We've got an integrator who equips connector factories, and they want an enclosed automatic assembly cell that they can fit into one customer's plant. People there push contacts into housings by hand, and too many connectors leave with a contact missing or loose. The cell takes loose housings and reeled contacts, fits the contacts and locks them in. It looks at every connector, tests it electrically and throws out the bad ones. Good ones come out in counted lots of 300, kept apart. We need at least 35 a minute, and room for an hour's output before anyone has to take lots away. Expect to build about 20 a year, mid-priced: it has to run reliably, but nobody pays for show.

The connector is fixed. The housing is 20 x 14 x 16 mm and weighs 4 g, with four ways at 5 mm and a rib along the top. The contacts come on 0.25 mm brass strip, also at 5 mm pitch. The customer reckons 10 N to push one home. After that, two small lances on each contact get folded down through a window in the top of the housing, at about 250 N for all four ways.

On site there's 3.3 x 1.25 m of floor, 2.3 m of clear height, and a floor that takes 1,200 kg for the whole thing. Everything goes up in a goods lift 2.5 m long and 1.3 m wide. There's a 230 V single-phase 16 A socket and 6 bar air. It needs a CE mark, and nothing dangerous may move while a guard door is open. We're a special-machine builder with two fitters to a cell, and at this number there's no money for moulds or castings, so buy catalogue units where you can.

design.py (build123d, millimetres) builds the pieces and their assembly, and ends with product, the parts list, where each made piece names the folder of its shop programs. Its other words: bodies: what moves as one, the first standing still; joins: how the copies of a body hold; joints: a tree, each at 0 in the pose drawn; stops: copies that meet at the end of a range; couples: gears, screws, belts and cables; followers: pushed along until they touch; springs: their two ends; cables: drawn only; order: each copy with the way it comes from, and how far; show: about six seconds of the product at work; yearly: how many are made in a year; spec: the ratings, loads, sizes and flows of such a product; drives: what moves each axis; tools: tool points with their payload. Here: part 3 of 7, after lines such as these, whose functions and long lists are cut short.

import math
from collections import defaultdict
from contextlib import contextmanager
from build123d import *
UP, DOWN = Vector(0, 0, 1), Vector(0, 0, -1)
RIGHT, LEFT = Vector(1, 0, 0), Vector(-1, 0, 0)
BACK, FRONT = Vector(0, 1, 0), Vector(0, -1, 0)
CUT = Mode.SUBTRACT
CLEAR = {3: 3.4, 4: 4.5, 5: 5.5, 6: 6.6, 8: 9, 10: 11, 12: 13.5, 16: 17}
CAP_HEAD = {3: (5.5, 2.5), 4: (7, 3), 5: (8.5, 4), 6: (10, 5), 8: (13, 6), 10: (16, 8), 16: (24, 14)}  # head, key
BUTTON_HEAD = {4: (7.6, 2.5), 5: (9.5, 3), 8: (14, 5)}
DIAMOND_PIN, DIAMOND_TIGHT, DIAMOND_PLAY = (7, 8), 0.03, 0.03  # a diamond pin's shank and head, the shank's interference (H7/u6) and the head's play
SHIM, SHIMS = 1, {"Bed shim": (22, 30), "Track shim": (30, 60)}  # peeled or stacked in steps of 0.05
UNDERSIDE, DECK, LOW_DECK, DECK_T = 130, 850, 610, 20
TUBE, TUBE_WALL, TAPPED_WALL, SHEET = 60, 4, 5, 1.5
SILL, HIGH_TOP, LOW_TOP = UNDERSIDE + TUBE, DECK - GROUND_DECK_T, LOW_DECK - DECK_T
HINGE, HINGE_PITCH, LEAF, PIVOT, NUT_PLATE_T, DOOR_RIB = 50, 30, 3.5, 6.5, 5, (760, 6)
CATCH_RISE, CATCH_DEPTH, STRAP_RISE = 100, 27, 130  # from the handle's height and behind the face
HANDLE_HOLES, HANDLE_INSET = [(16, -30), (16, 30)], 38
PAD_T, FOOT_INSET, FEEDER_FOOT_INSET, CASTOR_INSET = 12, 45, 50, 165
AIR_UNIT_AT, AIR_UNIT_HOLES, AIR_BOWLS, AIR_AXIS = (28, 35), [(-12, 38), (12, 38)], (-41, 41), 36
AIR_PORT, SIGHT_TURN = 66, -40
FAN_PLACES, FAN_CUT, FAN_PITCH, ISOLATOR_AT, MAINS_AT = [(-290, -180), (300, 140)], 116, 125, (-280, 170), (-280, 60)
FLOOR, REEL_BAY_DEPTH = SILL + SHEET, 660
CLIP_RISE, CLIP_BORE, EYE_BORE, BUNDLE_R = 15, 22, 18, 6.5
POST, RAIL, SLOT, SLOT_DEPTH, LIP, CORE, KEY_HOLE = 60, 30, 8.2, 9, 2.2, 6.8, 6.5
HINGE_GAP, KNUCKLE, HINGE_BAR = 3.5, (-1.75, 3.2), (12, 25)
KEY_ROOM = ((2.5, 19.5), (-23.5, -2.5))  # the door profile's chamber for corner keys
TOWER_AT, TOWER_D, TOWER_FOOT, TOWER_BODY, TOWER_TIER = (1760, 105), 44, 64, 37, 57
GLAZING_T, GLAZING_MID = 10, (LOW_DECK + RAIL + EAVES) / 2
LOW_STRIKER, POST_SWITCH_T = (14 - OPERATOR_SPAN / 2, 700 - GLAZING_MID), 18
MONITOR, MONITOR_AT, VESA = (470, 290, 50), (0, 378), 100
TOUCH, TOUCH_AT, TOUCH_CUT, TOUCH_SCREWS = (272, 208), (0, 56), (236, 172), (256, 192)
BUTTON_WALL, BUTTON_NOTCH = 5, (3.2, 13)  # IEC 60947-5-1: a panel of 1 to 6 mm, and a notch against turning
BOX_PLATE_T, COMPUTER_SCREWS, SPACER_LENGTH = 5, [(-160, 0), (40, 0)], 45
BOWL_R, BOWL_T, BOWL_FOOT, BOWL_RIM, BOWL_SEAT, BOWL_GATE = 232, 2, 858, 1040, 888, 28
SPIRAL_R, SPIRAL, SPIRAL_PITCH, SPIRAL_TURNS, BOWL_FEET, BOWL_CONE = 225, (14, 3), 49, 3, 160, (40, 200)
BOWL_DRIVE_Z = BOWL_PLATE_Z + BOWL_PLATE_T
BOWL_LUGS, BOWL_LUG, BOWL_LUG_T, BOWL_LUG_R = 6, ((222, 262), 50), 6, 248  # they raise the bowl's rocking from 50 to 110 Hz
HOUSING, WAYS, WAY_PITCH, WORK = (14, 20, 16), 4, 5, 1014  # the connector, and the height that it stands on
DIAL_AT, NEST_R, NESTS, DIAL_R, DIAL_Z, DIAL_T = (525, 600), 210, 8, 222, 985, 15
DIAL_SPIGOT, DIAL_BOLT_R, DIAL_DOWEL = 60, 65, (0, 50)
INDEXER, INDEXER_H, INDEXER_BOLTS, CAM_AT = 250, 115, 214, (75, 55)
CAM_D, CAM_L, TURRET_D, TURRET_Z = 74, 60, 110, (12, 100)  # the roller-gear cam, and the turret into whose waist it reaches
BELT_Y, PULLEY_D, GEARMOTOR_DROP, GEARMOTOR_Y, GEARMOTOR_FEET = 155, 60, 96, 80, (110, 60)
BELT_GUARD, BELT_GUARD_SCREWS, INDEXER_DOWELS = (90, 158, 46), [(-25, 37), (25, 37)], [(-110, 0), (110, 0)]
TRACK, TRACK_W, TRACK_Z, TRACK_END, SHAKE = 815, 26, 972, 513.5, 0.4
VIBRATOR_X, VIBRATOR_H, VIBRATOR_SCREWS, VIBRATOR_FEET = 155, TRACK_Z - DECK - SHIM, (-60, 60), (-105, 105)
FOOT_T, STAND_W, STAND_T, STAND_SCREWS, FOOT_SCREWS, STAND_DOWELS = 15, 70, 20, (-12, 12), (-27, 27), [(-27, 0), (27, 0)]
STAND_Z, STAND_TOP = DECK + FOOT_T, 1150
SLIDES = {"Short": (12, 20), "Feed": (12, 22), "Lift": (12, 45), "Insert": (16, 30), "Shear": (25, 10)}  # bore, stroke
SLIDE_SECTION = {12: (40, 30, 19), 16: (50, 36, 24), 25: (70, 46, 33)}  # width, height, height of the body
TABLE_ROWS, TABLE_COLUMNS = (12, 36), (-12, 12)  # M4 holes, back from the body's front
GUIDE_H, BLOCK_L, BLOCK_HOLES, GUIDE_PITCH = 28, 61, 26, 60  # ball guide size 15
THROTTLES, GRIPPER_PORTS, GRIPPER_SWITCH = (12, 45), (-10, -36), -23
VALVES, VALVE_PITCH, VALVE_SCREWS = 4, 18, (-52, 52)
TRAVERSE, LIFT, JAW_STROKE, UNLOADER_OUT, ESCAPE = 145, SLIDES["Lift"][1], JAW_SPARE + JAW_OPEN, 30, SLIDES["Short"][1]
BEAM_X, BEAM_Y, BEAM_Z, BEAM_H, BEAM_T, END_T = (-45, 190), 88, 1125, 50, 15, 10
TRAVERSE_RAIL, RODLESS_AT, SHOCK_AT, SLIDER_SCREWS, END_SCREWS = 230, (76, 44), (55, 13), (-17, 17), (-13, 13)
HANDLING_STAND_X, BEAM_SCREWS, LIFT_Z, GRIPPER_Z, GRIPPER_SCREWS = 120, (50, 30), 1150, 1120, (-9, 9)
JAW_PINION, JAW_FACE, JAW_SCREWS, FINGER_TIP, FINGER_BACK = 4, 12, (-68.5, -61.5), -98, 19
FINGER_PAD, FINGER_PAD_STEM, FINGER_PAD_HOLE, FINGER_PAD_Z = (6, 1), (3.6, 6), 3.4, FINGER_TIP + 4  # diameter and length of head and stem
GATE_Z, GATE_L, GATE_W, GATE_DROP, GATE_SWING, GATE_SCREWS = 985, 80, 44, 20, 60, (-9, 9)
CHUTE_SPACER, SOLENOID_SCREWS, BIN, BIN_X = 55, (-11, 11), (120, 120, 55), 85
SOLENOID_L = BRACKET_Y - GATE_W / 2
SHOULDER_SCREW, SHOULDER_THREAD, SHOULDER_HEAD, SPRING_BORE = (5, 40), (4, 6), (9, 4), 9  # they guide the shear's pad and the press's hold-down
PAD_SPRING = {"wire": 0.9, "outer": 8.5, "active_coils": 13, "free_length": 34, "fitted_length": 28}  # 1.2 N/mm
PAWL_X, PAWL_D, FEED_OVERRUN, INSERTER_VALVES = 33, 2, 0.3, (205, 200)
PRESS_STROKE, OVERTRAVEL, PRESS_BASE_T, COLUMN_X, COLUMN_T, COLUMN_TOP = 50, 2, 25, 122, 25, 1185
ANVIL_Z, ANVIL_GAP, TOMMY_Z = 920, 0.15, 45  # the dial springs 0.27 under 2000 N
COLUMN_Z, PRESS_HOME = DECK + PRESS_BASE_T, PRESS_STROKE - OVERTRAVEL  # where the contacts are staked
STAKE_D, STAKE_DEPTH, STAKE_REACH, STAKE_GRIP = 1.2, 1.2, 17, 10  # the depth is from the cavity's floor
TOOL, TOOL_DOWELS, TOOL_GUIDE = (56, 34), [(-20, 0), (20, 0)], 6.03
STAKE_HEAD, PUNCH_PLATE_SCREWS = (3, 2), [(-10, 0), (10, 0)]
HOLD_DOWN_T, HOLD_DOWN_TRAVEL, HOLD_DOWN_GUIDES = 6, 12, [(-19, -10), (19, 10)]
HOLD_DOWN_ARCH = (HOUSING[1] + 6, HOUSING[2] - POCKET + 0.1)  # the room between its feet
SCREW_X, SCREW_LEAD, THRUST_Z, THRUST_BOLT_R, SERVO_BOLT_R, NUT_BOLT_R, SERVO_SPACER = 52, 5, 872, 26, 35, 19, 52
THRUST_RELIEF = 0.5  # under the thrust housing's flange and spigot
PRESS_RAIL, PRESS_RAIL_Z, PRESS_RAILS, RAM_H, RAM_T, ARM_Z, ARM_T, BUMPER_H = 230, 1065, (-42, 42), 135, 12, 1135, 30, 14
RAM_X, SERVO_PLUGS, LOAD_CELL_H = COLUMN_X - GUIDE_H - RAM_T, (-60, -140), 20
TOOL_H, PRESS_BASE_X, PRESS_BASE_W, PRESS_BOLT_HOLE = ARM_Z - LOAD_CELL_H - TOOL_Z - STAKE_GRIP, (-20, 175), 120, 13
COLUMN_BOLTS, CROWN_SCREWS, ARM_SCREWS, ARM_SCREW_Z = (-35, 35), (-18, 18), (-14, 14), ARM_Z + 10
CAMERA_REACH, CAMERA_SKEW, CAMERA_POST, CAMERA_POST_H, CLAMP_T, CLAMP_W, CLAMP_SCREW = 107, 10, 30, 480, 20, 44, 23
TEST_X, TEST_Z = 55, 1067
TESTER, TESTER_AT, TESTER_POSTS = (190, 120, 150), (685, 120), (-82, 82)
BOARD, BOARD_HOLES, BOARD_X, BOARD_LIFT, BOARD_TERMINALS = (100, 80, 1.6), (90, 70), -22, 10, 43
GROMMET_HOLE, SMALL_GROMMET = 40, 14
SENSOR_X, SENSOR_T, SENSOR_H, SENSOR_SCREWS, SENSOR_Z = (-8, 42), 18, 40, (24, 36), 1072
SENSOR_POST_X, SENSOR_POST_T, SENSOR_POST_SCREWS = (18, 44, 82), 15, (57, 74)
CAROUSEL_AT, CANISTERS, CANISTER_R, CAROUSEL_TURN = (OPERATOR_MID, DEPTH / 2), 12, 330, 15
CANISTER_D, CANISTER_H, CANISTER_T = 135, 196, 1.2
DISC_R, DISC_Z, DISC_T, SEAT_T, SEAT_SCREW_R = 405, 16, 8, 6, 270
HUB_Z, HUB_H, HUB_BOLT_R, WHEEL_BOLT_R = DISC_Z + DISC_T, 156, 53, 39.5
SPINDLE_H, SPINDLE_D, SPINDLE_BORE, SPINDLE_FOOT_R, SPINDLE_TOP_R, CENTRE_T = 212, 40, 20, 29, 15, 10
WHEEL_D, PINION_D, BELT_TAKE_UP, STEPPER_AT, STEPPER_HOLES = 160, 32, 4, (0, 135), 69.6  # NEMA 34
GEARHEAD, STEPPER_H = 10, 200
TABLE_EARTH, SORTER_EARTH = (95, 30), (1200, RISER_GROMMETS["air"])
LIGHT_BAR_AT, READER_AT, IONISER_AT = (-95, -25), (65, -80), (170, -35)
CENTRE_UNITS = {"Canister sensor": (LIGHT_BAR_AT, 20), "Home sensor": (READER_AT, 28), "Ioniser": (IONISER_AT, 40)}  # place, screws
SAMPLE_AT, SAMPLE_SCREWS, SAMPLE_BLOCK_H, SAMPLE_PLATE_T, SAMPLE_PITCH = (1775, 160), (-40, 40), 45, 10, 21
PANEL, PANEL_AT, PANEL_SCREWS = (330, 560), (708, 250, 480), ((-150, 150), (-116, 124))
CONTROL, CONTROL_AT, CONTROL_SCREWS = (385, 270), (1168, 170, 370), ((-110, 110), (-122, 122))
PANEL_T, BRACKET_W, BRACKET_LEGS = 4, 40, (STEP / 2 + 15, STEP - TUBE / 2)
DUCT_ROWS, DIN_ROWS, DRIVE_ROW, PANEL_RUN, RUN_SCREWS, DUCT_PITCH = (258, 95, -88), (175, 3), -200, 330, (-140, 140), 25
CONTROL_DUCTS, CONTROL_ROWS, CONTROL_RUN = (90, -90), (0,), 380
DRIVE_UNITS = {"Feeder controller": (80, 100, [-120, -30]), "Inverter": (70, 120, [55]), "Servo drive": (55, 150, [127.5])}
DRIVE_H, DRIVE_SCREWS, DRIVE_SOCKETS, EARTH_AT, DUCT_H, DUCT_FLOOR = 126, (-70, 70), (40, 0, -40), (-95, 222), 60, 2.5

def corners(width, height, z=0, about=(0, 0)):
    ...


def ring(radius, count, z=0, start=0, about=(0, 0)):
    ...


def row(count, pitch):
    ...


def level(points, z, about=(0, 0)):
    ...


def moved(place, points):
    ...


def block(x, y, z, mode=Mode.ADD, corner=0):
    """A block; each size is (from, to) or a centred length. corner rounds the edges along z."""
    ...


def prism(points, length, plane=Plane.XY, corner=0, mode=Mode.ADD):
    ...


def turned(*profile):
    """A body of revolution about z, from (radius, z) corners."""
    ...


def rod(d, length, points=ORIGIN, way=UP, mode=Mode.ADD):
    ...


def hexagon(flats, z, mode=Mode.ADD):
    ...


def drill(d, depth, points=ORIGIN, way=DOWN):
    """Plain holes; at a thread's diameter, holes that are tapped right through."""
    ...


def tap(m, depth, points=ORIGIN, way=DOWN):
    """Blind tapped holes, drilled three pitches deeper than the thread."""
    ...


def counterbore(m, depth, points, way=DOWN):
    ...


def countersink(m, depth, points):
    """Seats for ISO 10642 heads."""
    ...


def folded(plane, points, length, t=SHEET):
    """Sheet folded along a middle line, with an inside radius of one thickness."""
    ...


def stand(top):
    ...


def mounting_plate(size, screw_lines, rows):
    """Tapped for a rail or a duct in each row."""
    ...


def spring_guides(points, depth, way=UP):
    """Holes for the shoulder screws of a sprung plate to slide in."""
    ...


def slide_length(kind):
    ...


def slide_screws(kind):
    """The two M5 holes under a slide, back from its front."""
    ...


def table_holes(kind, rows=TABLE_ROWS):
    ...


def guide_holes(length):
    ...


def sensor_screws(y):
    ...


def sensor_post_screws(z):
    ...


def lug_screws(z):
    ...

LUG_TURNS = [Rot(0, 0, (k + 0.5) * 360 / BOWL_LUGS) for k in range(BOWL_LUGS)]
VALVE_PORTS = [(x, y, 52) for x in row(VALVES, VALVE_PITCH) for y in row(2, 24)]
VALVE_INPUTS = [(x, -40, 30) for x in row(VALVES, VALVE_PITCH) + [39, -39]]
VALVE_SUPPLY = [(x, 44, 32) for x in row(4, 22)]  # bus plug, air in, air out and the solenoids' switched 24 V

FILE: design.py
def make_press_arm():
    with BuildPart() as part:
        block((-28, RAM_X), 48, (0, ARM_T))
        drill(TOOL_GUIDE, ARM_T, level(TOOL_DOWELS, 0), UP)  # reamed
        drill(28, ARM_T, [(SCREW_X, 0, 0)], UP)  # ball nut 1605
        drill(CLEAR[8], ARM_T, way=UP)
        tap(5, 8, ring(NUT_BOLT_R, 4, ARM_T, 45, (SCREW_X, 0)))
        tap(8, 10, [(RAM_X, y, ARM_SCREW_Z - ARM_Z) for y in ARM_SCREWS], LEFT)
    return part.part


def make_thrust_housing():
    """Takes two angular-contact bearings 7001. Flange and spigot stand clear of the base, so that its screws, at 1.5 N m, clamp their outer rings."""
    with BuildPart() as part:
        spigot = COLUMN_Z - THRUST_Z
        flange, shoulder, top = [z - THRUST_RELIEF for z in (11, 16, 23)]
        turned((14.5, 0), (18.5, 0), (18.98, 0.5), (18.98, spigot), (32, spigot), (32, flange), (20, flange), (20, top - 0.5), (19.5, top), (12, top), (12, shoulder), (14, shoulder), (14, 0.5))
        drill(CLEAR[5], flange - spigot, ring(THRUST_BOLT_R, 4, flange))
    return part.part

def make_servo_spacer():
    with BuildPart() as part:
        block(60, 60, (0, SERVO_SPACER), corner=4)
        drill(50, SERVO_SPACER, way=UP)  # pilot of a 60 mm servo flange
        drill(CLEAR[5], SERVO_SPACER, ring(SERVO_BOLT_R, 4, 0, 45), UP)
        drill(14, 10, [(30, 0, z) for z in (22, 42)], LEFT)  # for the coupling's screws
    return part.part


def make_anvil():
    """Turned up on its stud with a tommy bar until a feeler gauge drags under the dial, and locked by the nut below."""
    with BuildPart() as part:
        height = DIAL_Z - ANVIL_GAP - ANVIL_Z
        turned((0, 0), (14.5, 0), (15, 0.5), (15, height - 1), (14, height), (0, height))
        tap(12, 28, way=UP)
        for way in (FRONT, BACK):
            drill(CLEAR[6], 8, [UP * TOMMY_Z - way * 15], way)
    return part.part


def make_press_tool():
    """Backs the punches' heads. Two dowels slide in the arm, so that they locate it and the load cell takes all the force."""
    with BuildPart() as part:
        block(*TOOL, (0, TOOL_H), corner=4)
        spring_guides(level(HOLD_DOWN_GUIDES, 0), TOOL_H)
        drill(SPRING_BORE, PAD_SPRING["fitted_length"] - HOLD_DOWN_TRAVEL - STAKE_GRIP, level(HOLD_DOWN_GUIDES, 0), UP)
        tap(8, 11, [(0, 0, TOOL_H)])
        tap(4, 12, level(PUNCH_PLATE_SCREWS, 0), UP)
        drill(6, TOOL_H, level(TOOL_DOWELS, 0), UP)  # reamed
    return part.part


def make_punch_plate():
    """Holds four punches by their heads. They go through the housing's windows and fold each contact's two lances into the pocket under it, at 250 N in all."""
    with BuildPart() as part:
        punches = [(0, y, STAKE_GRIP) for y in row(WAYS, WAY_PITCH)]
        block(*TOOL, (0, STAKE_GRIP), corner=4)
        drill(SPRING_BORE, STAKE_GRIP, level(HOLD_DOWN_GUIDES, 0), UP)
        drill(2, STAKE_GRIP, punches)  # reamed
        drill(STAKE_HEAD[0] + 0.5, STAKE_HEAD[1], punches)
        counterbore(4, STAKE_GRIP, level(PUNCH_PLATE_SCREWS, 0), UP)
        drill(6, STAKE_GRIP, level(TOOL_DOWELS, 0), UP)  # reamed
    return part.part


def make_hold_down():
    """Its feet land on the nest before the punches enter. The plate then lies 0.1 over the housing's rib, and strips it off them with up to 35 N."""
    with BuildPart() as part:
        width, height = HOLD_DOWN_ARCH
        block(*TOOL, (-HOLD_DOWN_T - height, 0), corner=4)
        block(TOOL[0], width, (-HOLD_DOWN_T - height, -HOLD_DOWN_T), CUT)
        drill(2.8, HOLD_DOWN_T, [(0, y, 0) for y in row(WAYS, WAY_PITCH)])
        drill(SHOULDER_THREAD[0], HOLD_DOWN_T, level(HOLD_DOWN_GUIDES, 0))
    return part.part


# ---------------------------------------------------------------- Camera and test head

def make_camera_post():
    with BuildPart() as part:
        rod(CAMERA_POST, CAMERA_POST_H)
        tap(10, 24, way=UP)
    return part.part


def make_clamp_arm():
    """Two slit bores, for the post and for the camera or the lamp."""
    with BuildPart() as part:
        block((-32, CAMERA_REACH + 32), CLAMP_W, (0, CLAMP_T), corner=3)
        drill(CAMERA_POST, CLAMP_T, [(0, 0, 0), (CAMERA_REACH, 0, 0)], UP)
        for slit, x in (((-32, 0), -CLAMP_SCREW), ((CAMERA_REACH, CAMERA_REACH + 32), CAMERA_REACH + CLAMP_SCREW)):
            block(slit, 5.5, (0, CLAMP_T), CUT)
            drill(CLEAR[5], CLAMP_W / 2, [(x, 0, CLAMP_T / 2)], FRONT)
            drill(5, CLAMP_W / 2, [(x, 0, CLAMP_T / 2)], BACK)
    return part.part


def make_sensor_post():
    with BuildPart() as part:
        (near, back, toe), top = SENSOR_POST_X, SENSOR_Z + SENSOR_H - DECK
        prism([(near, 0), (toe, 0), (toe, FOOT_T), (back, FOOT_T), (back, top), (near, top)], SENSOR_POST_T, Plane.XZ.offset(-SENSOR_T / 2 - SENSOR_POST_T))
        fillet(part.edges().filter_by(Axis.Y).filter_by_position(Axis.Z, 1, FOOT_T + 1).sort_by(Axis.X)[0], 6)
        drill(4, SENSOR_POST_T, moved(Pos(0, 0, SENSOR_Z - DECK), sensor_screws(SENSOR_T / 2)), BACK)
        drill(CLEAR[5], FOOT_T, sensor_post_screws(0), UP)
    return part.part


def make_test_stand():
    with BuildPart() as part:
        stand(STAND_TOP)
        drill(CLEAR[5], STAND_T, [(0, STAND_T / 2, TEST_Z + z - STAND_Z) for z in slide_screws("Short")], FRONT)
    return part.part


def make_probe_block():
    with BuildPart() as part:
        block((-7, 25), 40, 20)
        drill(2, 20, [(0, y, 10) for y in row(WAYS, WAY_PITCH)])
        drill(CLEAR[4], 32, [(25, y, 0) for y in TABLE_COLUMNS], LEFT)
    return part.part


def make_tester_wall():
    """Two of these angles make the tester's case."""
    with BuildPart() as part:
        x, y = (TESTER[0] - SHEET) / 2, (TESTER[1] - SHEET) / 2
        folded(Plane.XY.offset((TESTER[2] - SHEET) / 2), [(SHEET / 2 - x, -y), (x, -y), (x, y + SHEET / 2)], TESTER[2] - SHEET)
    return part.part


def make_tester_lid():
    with BuildPart() as part:
        block(TESTER[0], TESTER[1], (0, SHEET), corner=2 * SHEET)
        drill(CLEAR[5], SHEET, [(x, 0, 0) for x in TESTER_POSTS], UP)
    return part.part


def make_test_board():
    with BuildPart() as part:
        block(BOARD[0], BOARD[1], (0, BOARD[2]))
        drill(3.2, BOARD[2], corners(*BOARD_HOLES), UP)
    return part.part


# ---------------------------------------------------------------- Carousel

def make_spindle():
    """Fixed and hollow, for two bearings 6008."""
    with BuildPart() as part:
        seat, bore, shoulder = SPINDLE_D / 2, SPINDLE_BORE / 2, HUB_Z + 2
        turned((bore, 0), (34.5, 0), (35, 0.5), (35, 12), (24, 12), (24, shoulder), (seat, shoulder), (seat, SPINDLE_H - 1), (seat - 0.5, SPINDLE_H), (bore, SPINDLE_H))
        drill(6, 12, ring(SPINDLE_FOOT_R, 4), UP)
        tap(5, 12, ring(SPINDLE_TOP_R, 4, SPINDLE_H))
    return part.part


def make_hub():
    with BuildPart() as part:
        seat = 33.99  # two bearings 6008, N7
        inside = [(34.5, HUB_H), (seat, HUB_H - 0.5), (seat, HUB_H - 17), (31, HUB_H - 17), (31, 17), (seat, 17), (seat, 0.5), (34.5, 0)]
        turned((60, 0), (60, 8), (45, 8), (45, HUB_H - 0.5), (44.5, HUB_H), *inside)
        drill(CLEAR[6], 8, ring(HUB_BOLT_R, 6), UP)
        tap(5, 12, ring(WHEEL_BOLT_R, 4, HUB_H))
    return part.part


def make_spindle_sleeve():
    with BuildPart() as part:
        rod(48, SPINDLE_H - HUB_Z - HUB_H + 1.8)  # 0.2 short, so that the table can't preload the bearings
        drill(SPINDLE_D + 0.2, SPINDLE_H, way=UP)
    return part.part


def make_carousel_disc():
    with BuildPart() as part:
        rod(2 * DISC_R, DISC_T)
        drill(62, DISC_T, way=UP)
        drill(6, DISC_T, ring(HUB_BOLT_R, 6), UP)
        drill(5, DISC_T, ring(SEAT_SCREW_R, 6), UP)
        drill(8, DISC_T, level([READER_AT], 0), UP)
    return part.part


def make_seat_ring():
    with BuildPart() as part:
        rod(2 * DISC_R, SEAT_T)
        drill(500, SEAT_T, way=UP)
        drill(CANISTER_D + 0.6, SEAT_T, ring(CANISTER_R, CANISTERS, 0, CAROUSEL_TURN), UP)
        drill(CLEAR[5], SEAT_T, ring(SEAT_SCREW_R, 6), UP)
    return part.part


def make_canister():
    with BuildPart() as part:
        rod(CANISTER_D, CANISTER_H - CANISTER_T)
        drill(CANISTER_D - 2 * CANISTER_T, CANISTER_H, way=UP)
    return part.part


def make_canister_bottom():
    with BuildPart() as part:
        rod(CANISTER_D, CANISTER_T)
    return part.part


def make_centre_table():
    with BuildPart() as part:
        prism([(-118, -60), (40, -125), (225, -90), (225, 20), (55, 90), (55, 188), (-55, 188), (-118, 10)], CENTRE_T, corner=15)
        drill(SPINDLE_BORE + 0.5, CENTRE_T, way=UP)
        drill(CLEAR[5], CENTRE_T, ring(SPINDLE_TOP_R, 4), UP)
        with BuildSketch():  # a NEMA 34 flange slides here to tension the belt
            for width, places in ((73.4, [STEPPER_AT]), (7.2, corners(STEPPER_HOLES, STEPPER_HOLES, 0, STEPPER_AT))):
                with Locations(*places):
                    SlotOverall(width + BELT_TAKE_UP, width, rotation=90)
        extrude(amount=CENTRE_T, mode=CUT)
        drill(25, CENTRE_T, level([LIGHT_BAR_AT], 0), UP)
        drill(4, CENTRE_T, level([TABLE_EARTH], 0), UP)
        drill(31, CENTRE_T, level([READER_AT], 0), UP)
        drill(CLEAR[4], CENTRE_T, [p for place, radius in CENTRE_UNITS.values() for p in ring(radius, 2, 0, 90, place)], UP)
    return part.part


def make_sample_block():
    with BuildPart() as part:
        block(106, 50, (0, SAMPLE_BLOCK_H), corner=4)
        drill(CLEAR[5], SAMPLE_BLOCK_H, [(x, 0, 0) for x in SAMPLE_SCREWS], UP)
    return part.part


def make_sample_plate():
    """Holds the master connectors that prove the test station."""
    with BuildPart() as part:
        block(96, 40, (0, SAMPLE_PLATE_T), corner=4)
        block(3 * SAMPLE_PITCH, HOUSING[0] + 1, (SAMPLE_PLATE_T - 4, SAMPLE_PLATE_T), CUT, 2)
        counterbore(5, SAMPLE_PLATE_T, [(x, 0, SAMPLE_PLATE_T) for x in SAMPLE_SCREWS])
    return part.part


# ---------------------------------------------------------------- Standard parts

def make_cap_screw(m, length):
    with BuildPart() as part:
        head, key = CAP_HEAD[m]
        rod(head, m)
        rod(m, length, way=DOWN)
        hexagon(key, (0.45 * m, m), CUT)
    return part.part


def make_set_screw(m, length):
    with BuildPart() as part:
        rod(m, length, way=DOWN)
        hexagon(m / 2, (-0.6 * m, 0), CUT)
    return part.part


def make_button_screw(m, length):
    with BuildPart() as part:
        head, key = BUTTON_HEAD[m]
        turned((0, -length), (m / 2, -length), (m / 2, 0), (head / 2, 0), (head / 2, 0.1 * m), (0.4 * head, 0.35 * m), (0.22 * head, 0.55 * m), (0, 0.55 * m))
        hexagon(key, (0.2 * m, m), CUT)
    return part.part


def make_countersunk_screw(m, length):
    with BuildPart() as part:
        turned((0, -length), (m / 2, -length), (m / 2, -0.62 * m), (1.12 * m, 0), (0, 0))
        hexagon(BUTTON_HEAD[m][1], (-0.44 * m, 0), CUT)
    return part.part


def make_shoulder_screw():
    """Its shoulder seats on z = 0."""
    with BuildPart() as part:
        top = SHOULDER_SCREW[1] + SHOULDER_HEAD[1]
        rod(*SHOULDER_THREAD, way=DOWN)
        rod(*SHOULDER_SCREW)
        rod(*SHOULDER_HEAD, [(0, 0, top)], DOWN)
        hexagon(3, (top - 2.5, top), CUT)
    return part.part


def make_shim(name):
    """Slides in round a slackened M8."""
    with BuildPart() as part:
        block(*SHIMS[name], (0, SHIM), corner=2)
        block(CLEAR[8], (0, SHIMS[name][1]), (0, SHIM), CUT)
        drill(CLEAR[8], SHIM, way=UP)
    return part.part


def make_nut(m, flats, height):
    with BuildPart() as part:
        hexagon(flats, (0, height))
        drill(m, height, way=UP)
    return part.part


def make_dowel(d, length):
    with BuildPart() as part:
        rod(d, length)
        chamfer(part.edges().filter_by(GeomType.CIRCLE), d / 10)
    return part.part


def make_diamond_pin(d):
    """Its shank is pressed in under z = 0. Its head bears on two lands at +y and -y, so its hole may lie 0.09 off along x."""
    with BuildPart() as part:
        (shank, head), seat, r, tip = DIAMOND_PIN, (d + DIAMOND_TIGHT) / 2, (d - DIAMOND_PLAY) / 2, 0.4 * d
        turned((0, -shank), (tip, -shank), (seat, d / 5 - shank), (seat, -d / 20), (r, 0), (r, head - d / 5), (tip, head), (0, head))
        for side in (-d, d):
            prism([(side / 12, -r), (side, -r), (side, r), (side / 12, r), (side / 3, 0)], head, mode=CUT)
    return part.part


def make_ring(bore, outside, width):
    """A bearing's ring, a ring nut or a collar."""
    with BuildPart() as part:
        rod(outside, width)
        drill(bore, width, way=UP)
    return part.part


def make_outer_ring(bore, outside, width):
    """A ball bearing's outer ring, with its balls and seals."""
    with BuildPart() as part:
        rod(outside, width)
        drill(bore, width, way=UP)
        drill((bore + outside) / 2, 0.3, [(0, 0, 0.3), (0, 0, width)])
    return part.part


def make_spacer(m, flats, length, stud):
    with BuildPart() as part:
        hexagon(flats, (0, length))
        rod(m, stud, way=DOWN)
        drill(m, 8, [(0, 0, length)])
    return part.part


def make_slot_nut(holes):
    """Lies along x under the lips of a slot whose face is z = 0."""
    with BuildPart() as part:
        half = [(3.9, -0.7), (3.9, -LIP), (8, -LIP), (8, -5.1), (5.1, -8)]
        length = HINGE_PITCH * holes - 10
        prism(half + [(-y, z) for y, z in half[::-1]], length, Plane.YZ.offset(-length / 2))
        drill(5, 8, [(x, 0, 0) for x in row(holes, HINGE_PITCH)])
    return part.part


def make_angle_bracket():
    with BuildPart() as part:
        prism([(0, 0), (-28, 0), (-28, 3), (-3, 3), (-3, 28), (0, 28)], 28, Plane.YZ.offset(-14))
        drill(CLEAR[5], 3, [(0, -RAIL / 2, 3)])
        drill(CLEAR[5], 3, [(0, 0, RAIL / 2)], FRONT)
    return part.part


def make_grommet(hole=GROMMET_HOLE):
    with BuildPart() as part:
        turned((0.4 * hole, 2), (hole / 2 + 3, 2), (hole / 2 + 3, 0), (hole / 2 + 0.3, 0), (hole / 2 + 0.3, -8), (0.4 * hole, -8))
    return part.part


def make_cable_clip():
    """Stuck on z = 0, for a bundle that runs along x."""
    with BuildPart() as part:
        block(24, 24, (0, 3), corner=3)
        rod(CLIP_BORE + 3, 8, [(-4, 0, CLIP_RISE)], RIGHT)
        drill(CLIP_BORE, 8, [(-4, 0, CLIP_RISE)], RIGHT)
    return part.part


def make_cable_eye():
    """Screwed into z = 0, for a bundle that runs along x."""
    with BuildPart() as part:
        turned((0, -8), (2, -8), (2, 0), (3.5, 0), (3.5, 5), (0, 5))
        rod(EYE_BORE + 5, 8, [(-4, 0, CLIP_RISE)], RIGHT)
        drill(EYE_BORE, 8, [(-4, 0, CLIP_RISE)], RIGHT)
    return part.part


def make_bearing_nut():
    """Its neck bears on the inner ring, at z = 0."""
    with BuildPart() as part:
        rod(17, 3, way=DOWN)
        hexagon(19, (-10, -3))
        drill(12, 10)
    return part.part


# ---------------------------------------------------------------- Bought fittings of the cabinets

def make_levelling_foot():
    with BuildPart() as part:
        top = UNDERSIDE - PAD_T
        turned((0, 0), (42, 0), (42, 8), (38, 12), (18, 20), (18, 32), (15, 32), (15, top), (6, top), (6, top + 14), (0, top + 14))
    return part.part


def make_damped_foot():
    with BuildPart() as part:
        top = UNDERSIDE - PAD_T
        turned((0, 0), (52, 0), (52, 8), (48, 14), (30, 18), (30, 22), (40, 25), (40, top), (6, top), (6, top + 14), (0, top + 14))
    return part.part


def make_castor_fork():
    """Hangs under z = 0."""
    with BuildPart() as part:
        turned((0, 11.5), (6, 11.5), (6, 0), (32, 0), (32, -8), (28, -10), (32, -12), (32, -26), (0, -26))
        for y in (-26, 22):
            prism([(-22, -20), (22, -20), (36, -78), (14, -80)], 4, Plane.XZ.offset(y), 6)
        rod(10, 56, [(24, -28, -68)], BACK)
    return part.part


def make_castor_wheel():
    with BuildPart() as part:
        rod(76, 42, [(24, -21, -68)], BACK)
        fillet(part.edges().filter_by(GeomType.CIRCLE), 6)
        drill(10.1, 42, [(24, -21, -68)], BACK)
    return part.part


def make_hinge_leaf():
    """The fixed leaf, with the pin."""
    with BuildPart() as part:
        block((4.8, HINGE / 2), HINGE, (0, LEAF), corner=2)
        for y in (-HINGE / 2, HINGE / 4):
            rod(9, HINGE / 4, [(0, y, PIVOT)], BACK)
            block((0, 9), (y, y + HINGE / 4), (0.5, LEAF))
        rod(5, HINGE, [(0, -HINGE / 2, PIVOT)], BACK)
        countersink(5, LEAF, [(HINGE_PITCH / 2, y, LEAF) for y in row(2, HINGE_PITCH)])
    return part.part


def make_hinge_flap():
    with BuildPart() as part:
        knuckle = HINGE / 2 - 0.1
        block((-HINGE / 2, -4.8), HINGE, (0, LEAF), corner=2)
        rod(9, knuckle, [(0, -knuckle / 2, PIVOT)], BACK)
        block((-9, 0), knuckle, (0.5, LEAF))
        drill(5.1, HINGE, [(0, -HINGE / 2, PIVOT)], BACK)
        countersink(5, LEAF, [(-HINGE_PITCH / 2, y, LEAF) for y in row(2, HINGE_PITCH)])
    return part.part


def make_concealed_leaf():
    """Lies in the gap on the post's flank."""
    with BuildPart() as part:
        x, z = KNUCKLE
        block((-1.5, 0), HINGE, (-54, 0))
        for y in (-HINGE / 2, HINGE / 4):
            rod(6, HINGE / 4, [(x, y, z)], BACK)
            block((-1.5, 0), (y, y + HINGE / 4), (0, z))
        rod(3, HINGE, [(x, -HINGE / 2, z)], BACK)
        drill(CLEAR[5], 2, [(0, y, -1.5 * RAIL) for y in row(2, HINGE_PITCH)], LEFT)
    return part.part


def make_concealed_flap():
    with BuildPart() as part:
        x, z = KNUCKLE
        knuckle = HINGE / 2 - 0.1
        block((-HINGE_GAP, -2), HINGE, (-RAIL - 1.5, 0))
        block((-28, -2), HINGE, (-RAIL - 1.5, -RAIL))
        block((-HINGE_GAP, -2), knuckle, (0, z))
        rod(6, knuckle, [(x, -knuckle / 2, z)], BACK)
        drill(3.1, HINGE, [(x, -HINGE / 2, z)], BACK)
        drill(CLEAR[5], 2, [(-HINGE_GAP - RAIL / 2, y, -RAIL) for y in row(2, HINGE_PITCH)])
    return part.part


def make_corner_key():
    with BuildPart() as part:
        (near, far), (low, high) = KEY_ROOM
        prism([(near, near), (40, near), (40, far), (far, far), (far, 40), (near, 40)], high - low, Plane.XY.offset(low))
    return part.part


def make_handle():
    """A dished plate with a bowed shell to pull on."""
    with BuildPart() as part:
        block(56, 82, (0, 4), corner=6)
        block((-23, 8), 70, (1.5, 4), CUT, 4)
        with BuildSketch():
            with BuildLine():
                Polyline((20, 39), (8, 39), (8, -39), (20, -39))
                ThreePointArc((20, -39), (30, 0), (20, 39))
            make_face()
        extrude(amount=16)
        fillet(part.faces().sort_by(Axis.Z)[-1].edges(), 3)
        block((0, 22), 46, (4, 12), CUT, 5)
        drill(4, 11, level(HANDLE_HOLES, 0), UP)
    return part.part


def make_magnet_catch():
    """Stands on the post's flank, z = 0, and reaches out along y to the door."""
    with BuildPart() as part:
        block(44, 18, (0, 6))
        block(18, 18, (0, 22))
        block(18, (0, CATCH_DEPTH - SHEET), (8, 22))
        drill(CLEAR[5], 6, [(x, 0, 6) for x in row(2, HINGE_PITCH)])
    return part.part


def make_door_switch():
    """Hangs behind the top rail, z = 0, with a holding magnet and a coded sensor for each door."""
    with BuildPart() as part:
        block(120, 24, (-18, 0), corner=2)
        block(120, (-43, 0), (-18, -3), corner=2)
        drill(CLEAR[5], 18, [(x, 0, 0) for x in row(2, HINGE_PITCH)])
    return part.part


def make_post_switch():
    """Stands on a post's flank, z = 0, as stop, holding magnet and coded sensor for a door's lower corner."""
    with BuildPart() as part:
        block(70, 24, (0, POST_SWITCH_T), corner=2)
        drill(CLEAR[5], POST_SWITCH_T, [(x, 0, 0) for x in row(2, HINGE_PITCH)], UP)
    return part.part


def make_door_lock():
    """Stands on the mullion's flank, z = 0. Its bolt holds the door's tongue for as long as the isolator is on."""
    with BuildPart() as part:
        block(44, 18, (0, 6))
        block(18, (-12, 9), (0, 34))
        block(44, (-60, -12), (0, 34), corner=3)
        block(13, (-11, 9), (15, 25), CUT)
        drill(CLEAR[5], 6, [(x, 0, 6) for x in row(2, HINGE_PITCH)])
    return part.part


def make_lock_tongue():
    with BuildPart() as part:
        door = CATCH_DEPTH - SHEET
        block(30, (door - 3, door), (12, 32))
        block(11, (-9, door), (20, 23))
        drill(6, 3, [(0, -3, 23)])
    return part.part


def make_striker():
    with BuildPart() as part:
        rod(20, 3)
        countersink(4, 3, [(0, 0, 3)])
    return part.part


def make_long_striker():
    with BuildPart() as part:
        rod(16, RAIL + 3 - GLAZING_T)
        drill(4, 12, way=UP)
    return part.part


def make_air_unit():
    """Filter-regulator and lubricator heads on their bracket, whose back is z = 0."""
    with BuildPart() as part:
        block(40, (0, 46), (0, 8))
        block(40, 24, (0, AIR_AXIS))
        rod(24, 152, [(-76, 0, AIR_AXIS)], RIGHT)
        for x in (-78, 71):
            prism([p[:2] for p in ring(15, 6, about=(0, AIR_AXIS))], 7, Plane.YZ.offset(x))
        for x in AIR_BOWLS:
            block((x - 29, x + 29), (-14, 18), (AIR_AXIS - 24, AIR_AXIS + 24), corner=4)
            rod(58, 16, [(x, -12, AIR_AXIS)], FRONT)
        rod(26, 49, [(AIR_BOWLS[0], 18, AIR_AXIS)], BACK)
        rod(14, 24, [(AIR_BOWLS[1], 18, AIR_AXIS)], BACK)
        rod(48, 16, [(-14, 5, AIR_AXIS + 24)])
        drill(42, 2, [(-14, 5, AIR_AXIS + 40)])
        drill(8.2, 2 * AIR_PORT + 10, [(-AIR_PORT - 5, 0, AIR_AXIS)], RIGHT)
        drill(8.1, AIR_AXIS, [(x, 0, AIR_AXIS) for x in row(2, 2 * AIR_PORT)])  # push-in elbows in G1/4 ports, turned to the back
        drill(CLEAR[5], 8, level(AIR_UNIT_HOLES, 0), UP)
        drill(3, 25, [(x, 67, z) for x, z, _ in ring(13.5, 12, 0, 15, (AIR_BOWLS[0], AIR_AXIS))], FRONT)  # the knob's flutes
    return part.part


def make_air_bowl(drain=0):
    with BuildPart() as part:
        rod(52, 95, way=DOWN)
        fillet(part.edges().sort_by(Axis.Z)[0], 8)
        drill(46, 85)
        with BuildSketch(Plane.XZ.rotated((0, 0, SIGHT_TURN)).offset(25)):  # sight window
            with Locations((0, -45)):
                SlotOverall(72, 9, rotation=90)
        extrude(amount=2, mode=CUT)
        if drain:
            rod(12, 95 + drain - 86, [(0, 0, -86)], DOWN)
    return part.part


def make_gauge_dial():
    with BuildPart() as part:
        rod(42, 1)
        drill(29, 0.3, [(0, 0, 1)])
        rod(27, 1)
        with PolarLocations(16, 11, -135, 297):  # ticks
            with Locations((0, 0, 1)):
                Box(4, 0.8, 0.6, mode=CUT)
        rod(5, 1.6)
        with Locations(Rot(0, 0, 100) * Pos(5, 0, 1.3)):  # pointer
            Box(18, 1.5, 0.6)
    return part.part


def make_filter_fan():
    with BuildPart() as part:
        block(150, 150, (0, 12), corner=6)
        for y in row(7, 16):
            block(108, (y - 4, y + 4), (0, 12), CUT)
        rod(FAN_CUT - 1, 40, way=DOWN)
        drill(FAN_CUT - 7, 40)
        block(FAN_CUT - 4, 10, (-40, -36))
        rod(44, 30, [(0, 0, -40)])
        drill(4, 10, corners(FAN_PITCH, FAN_PITCH), UP)
    return part.part


def make_isolator():
    with BuildPart() as part:
        block(64, 64, (0, 8), corner=6)
        rod(44, 18)
        block(10, 52, (8, 34), corner=3)
        rod(22, 45, way=DOWN)
    return part.part


def make_mains_gland():
    with BuildPart() as part:
        hexagon(28, (0, 6))
        rod(24, 26)
        rod(22, 12, way=DOWN)
        drill(10, 38, [(0, 0, 26)])
    return part.part


def make_push_button():
    with BuildPart() as part:
        turned((0, 10), (11, 9), (11, 7), (14, 7), (14.5, 0), (11, 0), (11, -13), (9, -13), (9, -45), (0, -45))
        block(BUTTON_NOTCH[0] - 0.4, (0, BUTTON_NOTCH[1] - 1), (-3, 0))
    return part.part


def make_stop_button():
    with BuildPart() as part:
        turned((0, 30), (12, 29), (20, 25), (21, 18), (10, 16), (10, 9), (14.5, 8), (14.5, 0), (11, 0), (11, -13), (9, -13), (9, -45), (0, -45))
        block(BUTTON_NOTCH[0] - 0.4, (0, BUTTON_NOTCH[1] - 1), (-3, 0))
    return part.part


def make_monitor():
    with BuildPart() as part:
        block(MONITOR[0], MONITOR[1], (-22, 0), corner=3)
        block(320, 200, (-MONITOR[2], -22), corner=20)
        block(MONITOR[0] - 32, MONITOR[1] - 32, (-3, 0), CUT)
        drill(5, 1, [(MONITOR[0] / 2 - 55 + x, 8 - MONITOR[1] / 2, 0) for x in row(3, 10)])  # keys
        drill(4, 10, corners(VESA, VESA, -MONITOR[2]), UP)
    return part.part


def make_screen(width, height):
    with BuildPart() as part:
        block(width, height, (0, 2))
    return part.part


def make_touch_panel():
    with BuildPart() as part:
        block(*TOUCH, (0, 10), corner=3)
        block(TOUCH_CUT[0] - 1, TOUCH_CUT[1] - 1, (-40, 0), corner=5)
        block(TOUCH[0] - 6, TOUCH[1] - 6, (7, 9), CUT)
        block(TOUCH[0] - 12, TOUCH[1] - 12, (9, 10), CUT)
        drill(4, 6.5, corners(*TOUCH_SCREWS), UP)
    return part.part


def make_vision_computer():
    with BuildPart() as part:
        block((-168, 48), 60, (0, 4))
        block((-150, 30), 120, (0, 34))
        for y in row(9, 13):
            block((-150, 30), (y - 2, y + 2), (34, 41))
        drill(CLEAR[4], 4, level(COMPUTER_SCREWS, 4))
    return part.part


def make_tower_foot():
    with BuildPart() as part:
        turned((5, -12), (11, -12), (11, 0), (31, 0), (31, 4), (27, 10), (26, TOWER_FOOT), (5, TOWER_FOOT))
    return part.part


def make_tower_tier(height=TOWER_TIER):
    with BuildPart() as part:
        rod(TOWER_D, height)
        chamfer(part.edges().filter_by(GeomType.CIRCLE), 1)
    return part.part


# ---------------------------------------------------------------- Bought drives, guides and sensors

def make_bowl_drive():
    with BuildPart() as part:
        rod(50, 30, ring(BOWL_FEET, 3))
        turned((0, 30), (200, 30), (200, 110), (190, 112), (190, 195), (20.05, 195), (20.05, 177.05), (30.05, 177.05), (30.05, 167), (0, 167))
        drill(10, 20, ring(BOWL_FEET, 3), UP)
    return part.part


def make_bowl_drive_top():
    """A boss for the bowl's floor, and an arm for each lug of its wall."""
    with BuildPart() as part:
        seat, top = BOWL_SEAT - BOWL_DRIVE_Z, BOWL_FOOT - BOWL_LUG_T - BOWL_DRIVE_Z
        turned((0, 167), (30, 167), (30, 177), (20, 177), (20, top - 15), (185, top - 15), (185, top), (40, top), (40, seat), (0, seat))
        with Locations(*[turn * Pos(0, 0, top) for turn in LUG_TURNS]):
            Box(BOWL_LUG[0][1], BOWL_LUG[1], 15, align=(Align.MIN, Align.CENTER, Align.MAX))
        drill(16, 32, [(0, 0, seat)])
        drill(8, 15, lug_screws(top))
    return part.part


def make_vibrator():
    with BuildPart() as part:
        block(236, 70, (0, 15), corner=5)
        prism([(-90, 15), (70, 15), (92, 109.9), (-68, 109.9)], 60, Plane.XZ.offset(-30))
        prism([(-70, 50), (66, 50), (76, 92), (-60, 92)], 60, Plane.XZ.offset(-30), mode=CUT)
        block(60, 48, (50, 88))
        block(100 + 2 * SHAKE, 20.1, (100, 110), CUT)
        block(100 + 2 * SHAKE, 30.1, (97.95, 103.05), CUT)
        with BuildSketch():  # slots, to set the track's gap to the shuttle
            with Locations(*[(x, 0) for x in VIBRATOR_FEET]):
                SlotOverall(CLEAR[8] + 6, CLEAR[8])
        extrude(amount=15, mode=CUT)
    return part.part


def make_vibrator_top():
    with BuildPart() as part:
        block(170, 50, (110, VIBRATOR_H))
        block(100, 20, (100, 110))
        block(100, 30, (98, 103))
        drill(6, 11, [(x, 0, VIBRATOR_H) for x in VIBRATOR_SCREWS])
    return part.part


def make_track_sensor():
    with BuildPart() as part:
        block(22, (0, 12), (-6, 30))
        drill(CLEAR[4], 12, [(x, 0, 0) for x in row(2, 12)], BACK)
    return part.part


def make_part_sensor():
    """Its beam leaves the origin along -z."""
    with BuildPart() as part:
        block(SENSOR_X, SENSOR_T, (0, SENSOR_H), corner=2)
        block((-4, 22), SENSOR_T - 8, (0, 0.5), CUT, 2)
        drill(CLEAR[4], SENSOR_T, sensor_screws(SENSOR_T / 2), FRONT)
    return part.part


def make_indexer():
    with BuildPart() as part:
        block(INDEXER, INDEXER, (0, 20), corner=14)
        block(INDEXER, 176, (0, INDEXER_H), corner=8)
        block(190, INDEXER, (0, INDEXER_H), corner=8)
        drill(100.1, 30, [(0, 0, INDEXER_H)])
        drill(TURRET_D + 2, TURRET_Z[1] - TURRET_Z[0] + 0.05, [(0, 0, TURRET_Z[0])], UP)
        drill(CAM_D + 1, CAM_L + 0.1, [(CAM_AT[0], -CAM_L / 2 - 0.05, CAM_AT[1])], BACK)
        drill(20.06, INDEXER, [(CAM_AT[0], -100, CAM_AT[1])], BACK)
        block((INDEXER / 2, INDEXER / 2 + 22), 30, (40, 70))  # dwell switch
        drill(CLEAR[10], 20, corners(INDEXER_BOLTS, INDEXER_BOLTS), UP)
        drill(6, 12, level(INDEXER_DOWELS, 0), UP)
    return part.part


def make_indexer_flange():
    with BuildPart() as part:
        top = DIAL_Z - DECK
        spigot = DIAL_SPIGOT / 2 - 0.02
        turret = [(22.5, TURRET_Z[0]), *[(TURRET_D / 2, z) for z in TURRET_Z], (50, TURRET_Z[1])]
        turned(*turret, (50, INDEXER_H + 1), (85, INDEXER_H + 1), (85, top), (spigot, top), (spigot, top + 5), (spigot - 1, top + 6), (22.5, top + 6))
        with Locations((0, 0, CAM_AT[1])):
            Torus(CAM_AT[0], CAM_D / 2 + 1, mode=CUT)
        drill(8, 18, ring(DIAL_BOLT_R, 6, top))
        drill(8, 12, level([DIAL_DOWEL], top))
    return part.part


def make_indexer_shaft():
    """Along z, with its cam and key."""
    with BuildPart() as part:
        rod(20, BELT_Y + 130, [(0, 0, -99)])
        rod(CAM_D, CAM_L, [(0, 0, -CAM_L / 2)])
        block((0, 12.5), 6, (BELT_Y - 12, BELT_Y + 28))
    return part.part


def make_gearmotor():
    """Hangs by its feet, with the shaft along y."""
    with BuildPart() as part:
        block(136, 90, (GEARMOTOR_DROP - 12, GEARMOTOR_DROP), corner=6)
        block(80, 90, (0, GEARMOTOR_DROP))
        rod(90, 100, [(0, 50, 0)], FRONT)
        rod(128, 150, [(0, -50, 0)], FRONT)
        rod(110, 15, [(0, -200, 0)], FRONT)  # brake
        block((60, 100), (-150, -80), 70)
        drill(20.06, 60, [(0, 50, 0)], FRONT)
        drill(31, 10.1, [(0, 20.05, 0)], FRONT)
        drill(CLEAR[8], 12, corners(*GEARMOTOR_FEET, GEARMOTOR_DROP))
    return part.part


def make_gearmotor_shaft():
    with BuildPart() as part:
        belt = BELT_Y - GEARMOTOR_Y
        rod(20, belt + 22, [(0, 0, -9)])
        rod(30, 10, [(0, 0, 10)])
        block((0, 12.5), 6, (belt - 12, belt + 12))
    return part.part

def make_pulley(d, bore, boss=0, flange=3):
    """A toothed pulley, drawn at its belt's face, with a keyway; the boss is a torque limiter."""
    with BuildPart() as part:
        rod(d, 18, [(0, 0, -9)])
        rod(d + 2 * flange, 2, [(0, 0, -11), (0, 0, 9)])
        if boss:
            rod(d + 10, boss, [(0, 0, 11)])
        drill(bore, 22 + boss, [(0, 0, -11)], UP)
        block((0, 0.64 * bore), 0.3 * bore, (-11, 11 + boss), CUT)
    return part.part


def make_carousel_wheel():
    with BuildPart() as part:
        rod(WHEEL_D, 18, [(0, 0, -9)])
        rod(WHEEL_D + 6, 2, [(0, 0, -11), (0, 0, 9)])
        drill(62, 22, [(0, 0, 11)])
        counterbore(5, 22, ring(WHEEL_BOLT_R, 4, 11))
    return part.part


def make_belt(large, small, centres, width):
    """Round a wheel at the origin and one on the x axis."""
    with BuildPart() as part:
        lean = math.asin((large - small) / 2 / centres)
        for more, mode in ((3, Mode.ADD), (0, CUT)):
            a, b = large / 2 + more, small / 2 + more
            near, far = (a * math.sin(lean), a * math.cos(lean)), (centres + b * math.sin(lean), b * math.cos(lean))
            with BuildSketch():
                with BuildLine():
                    ThreePointArc(near, (-a, 0), (near[0], -near[1]))
                    Line((near[0], -near[1]), (far[0], -far[1]))
                    ThreePointArc((far[0], -far[1]), (centres + b, 0), far)
                    Line(far, near)
                make_face()
            extrude(amount=width / 2, both=True, mode=mode)
    return part.part


def make_slide_body(kind):
    """An air slide table's body; its front is x = 0 and the table runs out along +x."""
    with BuildPart() as part:
        bore, stroke = SLIDES[kind]
        (width, _, height), length = SLIDE_SECTION[bore], slide_length(kind)
        block((-length, 0), width, (0, height))
        block((-length, 0), 12, (height, height + 4))
        rod(8, 25, [(-length, 0, height / 2)], LEFT)  # stroke adjuster
        rod(10, 12, [(x - length, -width / 2, height / 2) for x in THROTTLES], FRONT)
        block((20 - length, 37 - length), (-width / 2 - 4, 0), (height / 2 - 3, height / 2 + 3))  # reed switches
        pistons = [(12 - length, y, height / 2) for y in row(2, width / 2)]
        drill(bore, stroke + 8, pistons, RIGHT)
        drill(bore / 2 + 0.1, length, pistons, RIGHT)
        drill(5, 12, [(-x, 0, 0) for x in slide_screws(kind)], UP)
    return part.part


def make_slide_table(kind):
    with BuildPart() as part:
        bore = SLIDES[kind][0]
        (width, top, height), length = SLIDE_SECTION[bore], slide_length(kind)
        block((-length, 0), width, (height + 0.5, top))
        block((-length, 0), 12.1, (height, height + 4.05), CUT)
        block((0, 8), width, (2, top))
        pistons = [(12 - length, y, height / 2) for y in row(2, width / 2)]
        rod(bore - 0.1, 8, pistons, RIGHT)
        rod(bore / 2, length - 10, pistons, RIGHT)
        drill(4, top - height, table_holes(kind))
    return part.part


def make_guide_rail(length):
    with BuildPart() as part:
        block(length, 15, (0, 15))
        for y in (-7.5, 6):
            block(length, (y, y + 1.5), (7, 11), CUT)
        counterbore(4, 15, [(x, 0, 15) for x in guide_holes(length)])
    return part.part


def make_guide_block():
    with BuildPart() as part:
        block(40, 34, (4.3, GUIDE_H))
        block(BLOCK_L, 33, (4.3, GUIDE_H - 4))
        block(BLOCK_L, 12.1, (0, 15.05), CUT)
        for z in ((0, 7.05), (10.95, 15.05)):
            block(BLOCK_L, 15.1, z, CUT)
        drill(4, 7, corners(BLOCK_HOLES, BLOCK_HOLES, GUIDE_H))
    return part.part


def make_rodless_cylinder():
    with BuildPart() as part:
        rod(17, BEAM_X[1] - BEAM_X[0], [(BEAM_X[0], 0, 0)], RIGHT)
        for x, way in zip(BEAM_X, (RIGHT, LEFT)):
            rod(26, 13, [(x, 0, 0)], way)
            rod(10, 17, [(x, 0, 0)], -way)
            rod(9, 24, [(x + 6.5 * way.X, 0, 0)], BACK)
    return part.part


def make_rodless_slider():
    with BuildPart() as part:
        block(57, 32, 32)
        drill(17.1, 57, [(-28.5, 0, 0)], RIGHT)
        drill(4, 6.5, [(x, -16, 0) for x in SLIDER_SCREWS], BACK)
    return part.part


def make_shock_absorber():
    with BuildPart() as part:
        rod(8, 8)
        rod(10, 76, [(0, 0, 8)])
    return part.part


def make_gripper():
    with BuildPart() as part:
        block(24, 30, (-50, 0), corner=2)
        block(14, 38, (-57, -49))
        block(10.1, 36, (-55.55, -50.95), CUT)
        block(8.1, 36, (-57, -55), CUT)
        drill(JAW_PINION + 0.06, 8, [(0, 0, -43)])
        drill(JAW_PINION + 2.1, 2.1, [(0, 0, -42.95)])
        rod(8, 10, [(-12, 0, z) for z in GRIPPER_PORTS], LEFT)
        block((-16, -12), 16, (GRIPPER_SWITCH - 3, GRIPPER_SWITCH + 3))  # switches: open, on a housing, or shut on nothing
        drill(4, 11, [(0, y, 0) for y in GRIPPER_SCREWS])
    return part.part


def make_gripper_pinion():
    with BuildPart() as part:
        rod(JAW_PINION, 12.5, [(0, 0, -43)], DOWN)
        rod(JAW_PINION + 2, 2, [(0, 0, -43)], DOWN)
    return part.part


def make_gripper_jaw():
    with BuildPart() as part:
        block((JAW_PINION / 2 + 0.1, 5), (-18, 18 - JAW_STROKE), (-55.5, -51))  # rack
        block((JAW_PINION / 2 + 0.1, 4), (6, JAW_FACE), (-57, -55))
        block(8, (6, JAW_FACE), (-72, -56.5))
        drill(3, 6, [(0, JAW_FACE, z) for z in JAW_SCREWS], FRONT)
    return part.part


def make_finger_pad():
    """Its stem is pushed into a finger, whose face is z = 0."""
    with BuildPart() as part:
        rod(*FINGER_PAD)
        rod(*FINGER_PAD_STEM, way=DOWN)
        chamfer(part.edges().sort_by(Axis.Z)[0], 0.6)
    return part.part


def make_valve_terminal():
    with BuildPart() as part:
        block(120, (-48, 56), (0, 10), corner=3)
        block(90, (-48, 56), (0, 22))
        for x in row(VALVES, VALVE_PITCH):
            block((x - 8, x + 8), 60, (22, 44))
        rod(9, 8, VALVE_PORTS + VALVE_INPUTS, DOWN)
        rod(14, 10, VALVE_SUPPLY, DOWN)
        drill(CLEAR[5], 10, [(x, 0, 10) for x in VALVE_SCREWS])
    return part.part


def make_pawl():
    """Its nose dips into a pilot hole below z = 0: square toward the die, ramped at 27 degrees toward the reel."""
    with BuildPart() as part:
        turned((0, -0.45), (PAWL_D / 2, -0.45), (PAWL_D / 2, 2), (3, 2), (3, 20), (0, 20))
        prism([(-0.95, -0.45), (1.1, -0.45), (1.1, 0.6)], 4, Plane.YZ.offset(-2), mode=CUT)
    return part.part


def make_ball_screw():
    """Its origin is the thrust bearings' lower face."""
    with BuildPart() as part:
        top = COLUMN_TOP + 3 - THRUST_Z
        turned((0, -37), (5, -37), (5, -10), (6, -10), (6, 16), (8, 16), (8, top), (5, top), (5, top + 9.5), (4.5, top + 10), (0, top + 10))
    return part.part


def make_ball_nut():
    with BuildPart() as part:
        rod(48, 10)
        block(48, 40, (0, 10), Mode.INTERSECT)
        rod(27.96, 32, way=DOWN)
        drill(16.1, 42, [(0, 0, 10)])
        drill(CLEAR[5], 10, ring(NUT_BOLT_R, 4, 10, 45))
    return part.part


def make_servo():
    with BuildPart() as part:
        block(60, 60, (-8, 0), corner=4)
        block(60, 36, (-150, -8))
        block(36, 60, (-150, -8))
        rod(56, 165, way=DOWN)
        rod(49.96, 3)
        for z in SERVO_PLUGS:
            block((-41, -30), 20, (z, z + 24))
        drill(14.06, 100, [(0, 0, 3)])
        drill(31, 60.1, [(0, 0, -19.95)])
        drill(CLEAR[5], 8, ring(SERVO_BOLT_R, 4, 0, 45))
    return part.part


def make_servo_rotor():
    with BuildPart() as part:
        rod(14, 125, [(0, 0, 30)], DOWN)
        rod(30, 60, [(0, 0, -20)], DOWN)
    return part.part


def make_coupling():
    with BuildPart() as part:
        turned((7, 0), (15, 0), (15, 12), (12, 12), (12, 23), (15, 23), (15, 35), (5, 35), (5, 17), (7, 17))
    return part.part


def make_load_cell():
    with BuildPart() as part:
        turned((0, -8), (4, -8), (4, 0), (11, 0), (15, 3), (15, LOAD_CELL_H), (4, LOAD_CELL_H), (4, 8), (0, 8))
    return part.part


def make_bumper():
    with BuildPart() as part:
        rod(20, BUMPER_H)
        rod(6, 8, way=DOWN)
    return part.part


def make_staking_punch():
    with BuildPart() as part:
        point, tip = STAKE_D / 2, -STAKE_REACH
        turned((0, tip), (point - 0.2, tip), (point, tip + 0.2), (point, -6), (1, -4), (1, STAKE_GRIP), (0, STAKE_GRIP))
        rod(*STAKE_HEAD, [(0, 0, STAKE_GRIP)], DOWN)
    return part.part


def make_probe():
    """Its collar takes the spring's force; its head is wider than the gap between a contact's folded lances, and lands on both, which closes its switch."""
    with BuildPart() as part:
        turned((0, -37.5), (0.8, -37), (0.8, -18), (1.6, -18), (1.6, -10), (1.025, -10), (1.025, 14), (0, 14))
    return part.part


def make_camera():
    with BuildPart() as part:
        turned((0, -102), (18, -102), (18, -60), (16, -58), (16, -46), (18, -44), (18, 0), (15, 0), (15, 28), (0, 28))
    return part.part


def make_ring_light():
    with BuildPart() as part:
        turned((12, 24), (15, 24), (15, 0), (33, 0), (33, -18), (24, -18), (12, -6))
    return part.part


def make_stepper():
    """From the flange up: planetary gearbox, motor, brake and encoder."""
    with BuildPart() as part:
        block(86, 86, (0, 10), corner=6)
        block(86, 58, (0, 150))
        block(58, 86, (0, 150))
        rod(84, STEPPER_H)
        rod(73, 1.6, way=DOWN)
        drill(14.06, STEPPER_H - 10, [(0, 0, -2)], UP)
        drill(47, 40.1, [(0, 0, 19.95), (0, 0, 89.95)], UP)
        drill(CLEAR[6], 10, corners(STEPPER_HOLES, STEPPER_HOLES), UP)
    return part.part


def make_gearhead_shaft():
    with BuildPart() as part:
        rod(14, 110, [(0, 0, -42)])
        rod(46, 40, [(0, 0, 20)])
        block((0, 8.8), 4.2, (-42, -18))
    return part.part


def make_stepper_rotor():
    with BuildPart() as part:
        rod(14, 115, [(0, 0, 68.5)])
        rod(46, 40, [(0, 0, 90)])
    return part.part


def make_gate_solenoid():
    with BuildPart() as part:
        rod(36, SOLENOID_L - 10)
        drill(6.06, SOLENOID_L, [(0, 0, 10)], UP)
        drill(17, 25.1, [(0, 0, 14.95)], UP)
        drill(4, 10, [(0, y, 0) for y in SOLENOID_SCREWS], UP)
    return part.part


def make_gate_solenoid_rotor():
    with BuildPart() as part:
        hub = SOLENOID_L - 6
        turned((0, 11), (3, 11), (3, 15), (8, 15), (8, 40), (3, 40), (3, hub), (14, hub), (14, SOLENOID_L), (0, SOLENOID_L))
        drill(4, 6, [(x, 0, SOLENOID_L) for x in GATE_SCREWS])
    return part.part


def make_canister_sensor():
    with BuildPart() as part:
        rod(24, 232, [(0, 0, -147)])
        block(24, 52, (0, 10), corner=5)
        drill(4, 9, ring(CENTRE_UNITS["Canister sensor"][1], 2, 0, 90), UP)
    return part.part


def make_home_sensor():
    with BuildPart() as part:
        turned((0, -188), (15, -188), (15, 0), (38, 0), (41, 4), (41, 48), (37, 53), (19, 53), (19, 77), (16, 80), (0, 80))
        drill(4, 9, ring(CENTRE_UNITS["Home sensor"][1], 2, 0, 90), UP)
    return part.part


def make_ioniser():
    with BuildPart() as part:
        turned((0, 0), (62, 0), (62, 8), (50, 12), (50, 22), (57, 25), (57, 50), (48, 58), (40, 58), (40, 54), (0, 54))
        drill(4, 9, ring(CENTRE_UNITS["Ioniser"][1], 2, 0, 90), UP)
    return part.part


# ---------------------------------------------------------------- Electrical panel

def make_panel_bracket():
    """From the back of the mullion round to the back of the post."""
    with BuildPart() as part:
        (left, right), back = BRACKET_LEGS, PANEL_AT[1] + PANEL_T / 2
        folded(Plane.XY.offset(BRACKET_W / 4), [(left, TUBE), (left, back), (right, back), (right, TUBE)], BRACKET_W, PANEL_T)
        drill(5, PANEL_T, [(PANEL_AT[0] + x, PANEL_AT[1], 0) for x in PANEL_SCREWS[0]], BACK)
    return part.part


def make_control_bracket():
    """From the tube over the store door back and down to a foot on the floor."""
    with BuildPart() as part:
        top, back, sole = LOW_TOP - TUBE + 15, CONTROL_AT[1] + PANEL_T / 2, FLOOR + PANEL_T / 2
        folded(Plane.YZ, [(TUBE, top), (back, top), (back, sole), (back + 30, sole)], BRACKET_W, PANEL_T)
        drill(5, PANEL_T, [(0, CONTROL_AT[1], CONTROL_AT[2] + z) for z in CONTROL_SCREWS[1]], BACK)
    return part.part


def make_electrical_panel():
    with BuildPart() as part:
        mounting_plate(PANEL, PANEL_SCREWS, DUCT_ROWS + DIN_ROWS)
        drill(4, PANEL_T, level([EARTH_AT], 0))
        drill(4, PANEL_T, [(x, DRIVE_ROW + y, 0) for *_, places in DRIVE_UNITS.values() for x in places for y in DRIVE_SCREWS])
    return part.part


def make_control_panel():
    with BuildPart() as part:
        mounting_plate(CONTROL, CONTROL_SCREWS, CONTROL_DUCTS + CONTROL_ROWS)
    return part.part


def make_earth_lug():
    with BuildPart() as part:
        rod(9, 1)
        block(5, (0, 16), (0, 1))
        block(5, (8, 16), (0, 5))
        drill(4.3, 1, way=UP)
    return part.part


def make_din_rail(length):
    with BuildPart() as part:
        block(length, 27, (0, 7.5))  # EN 60715, 35 x 7.5
        block(length, 35, (6.5, 7.5))
        block(length, 25, (1, 7.5), CUT)
        drill(CLEAR[4], 1, [(x, 0, 1) for x in RUN_SCREWS])
    return part.part
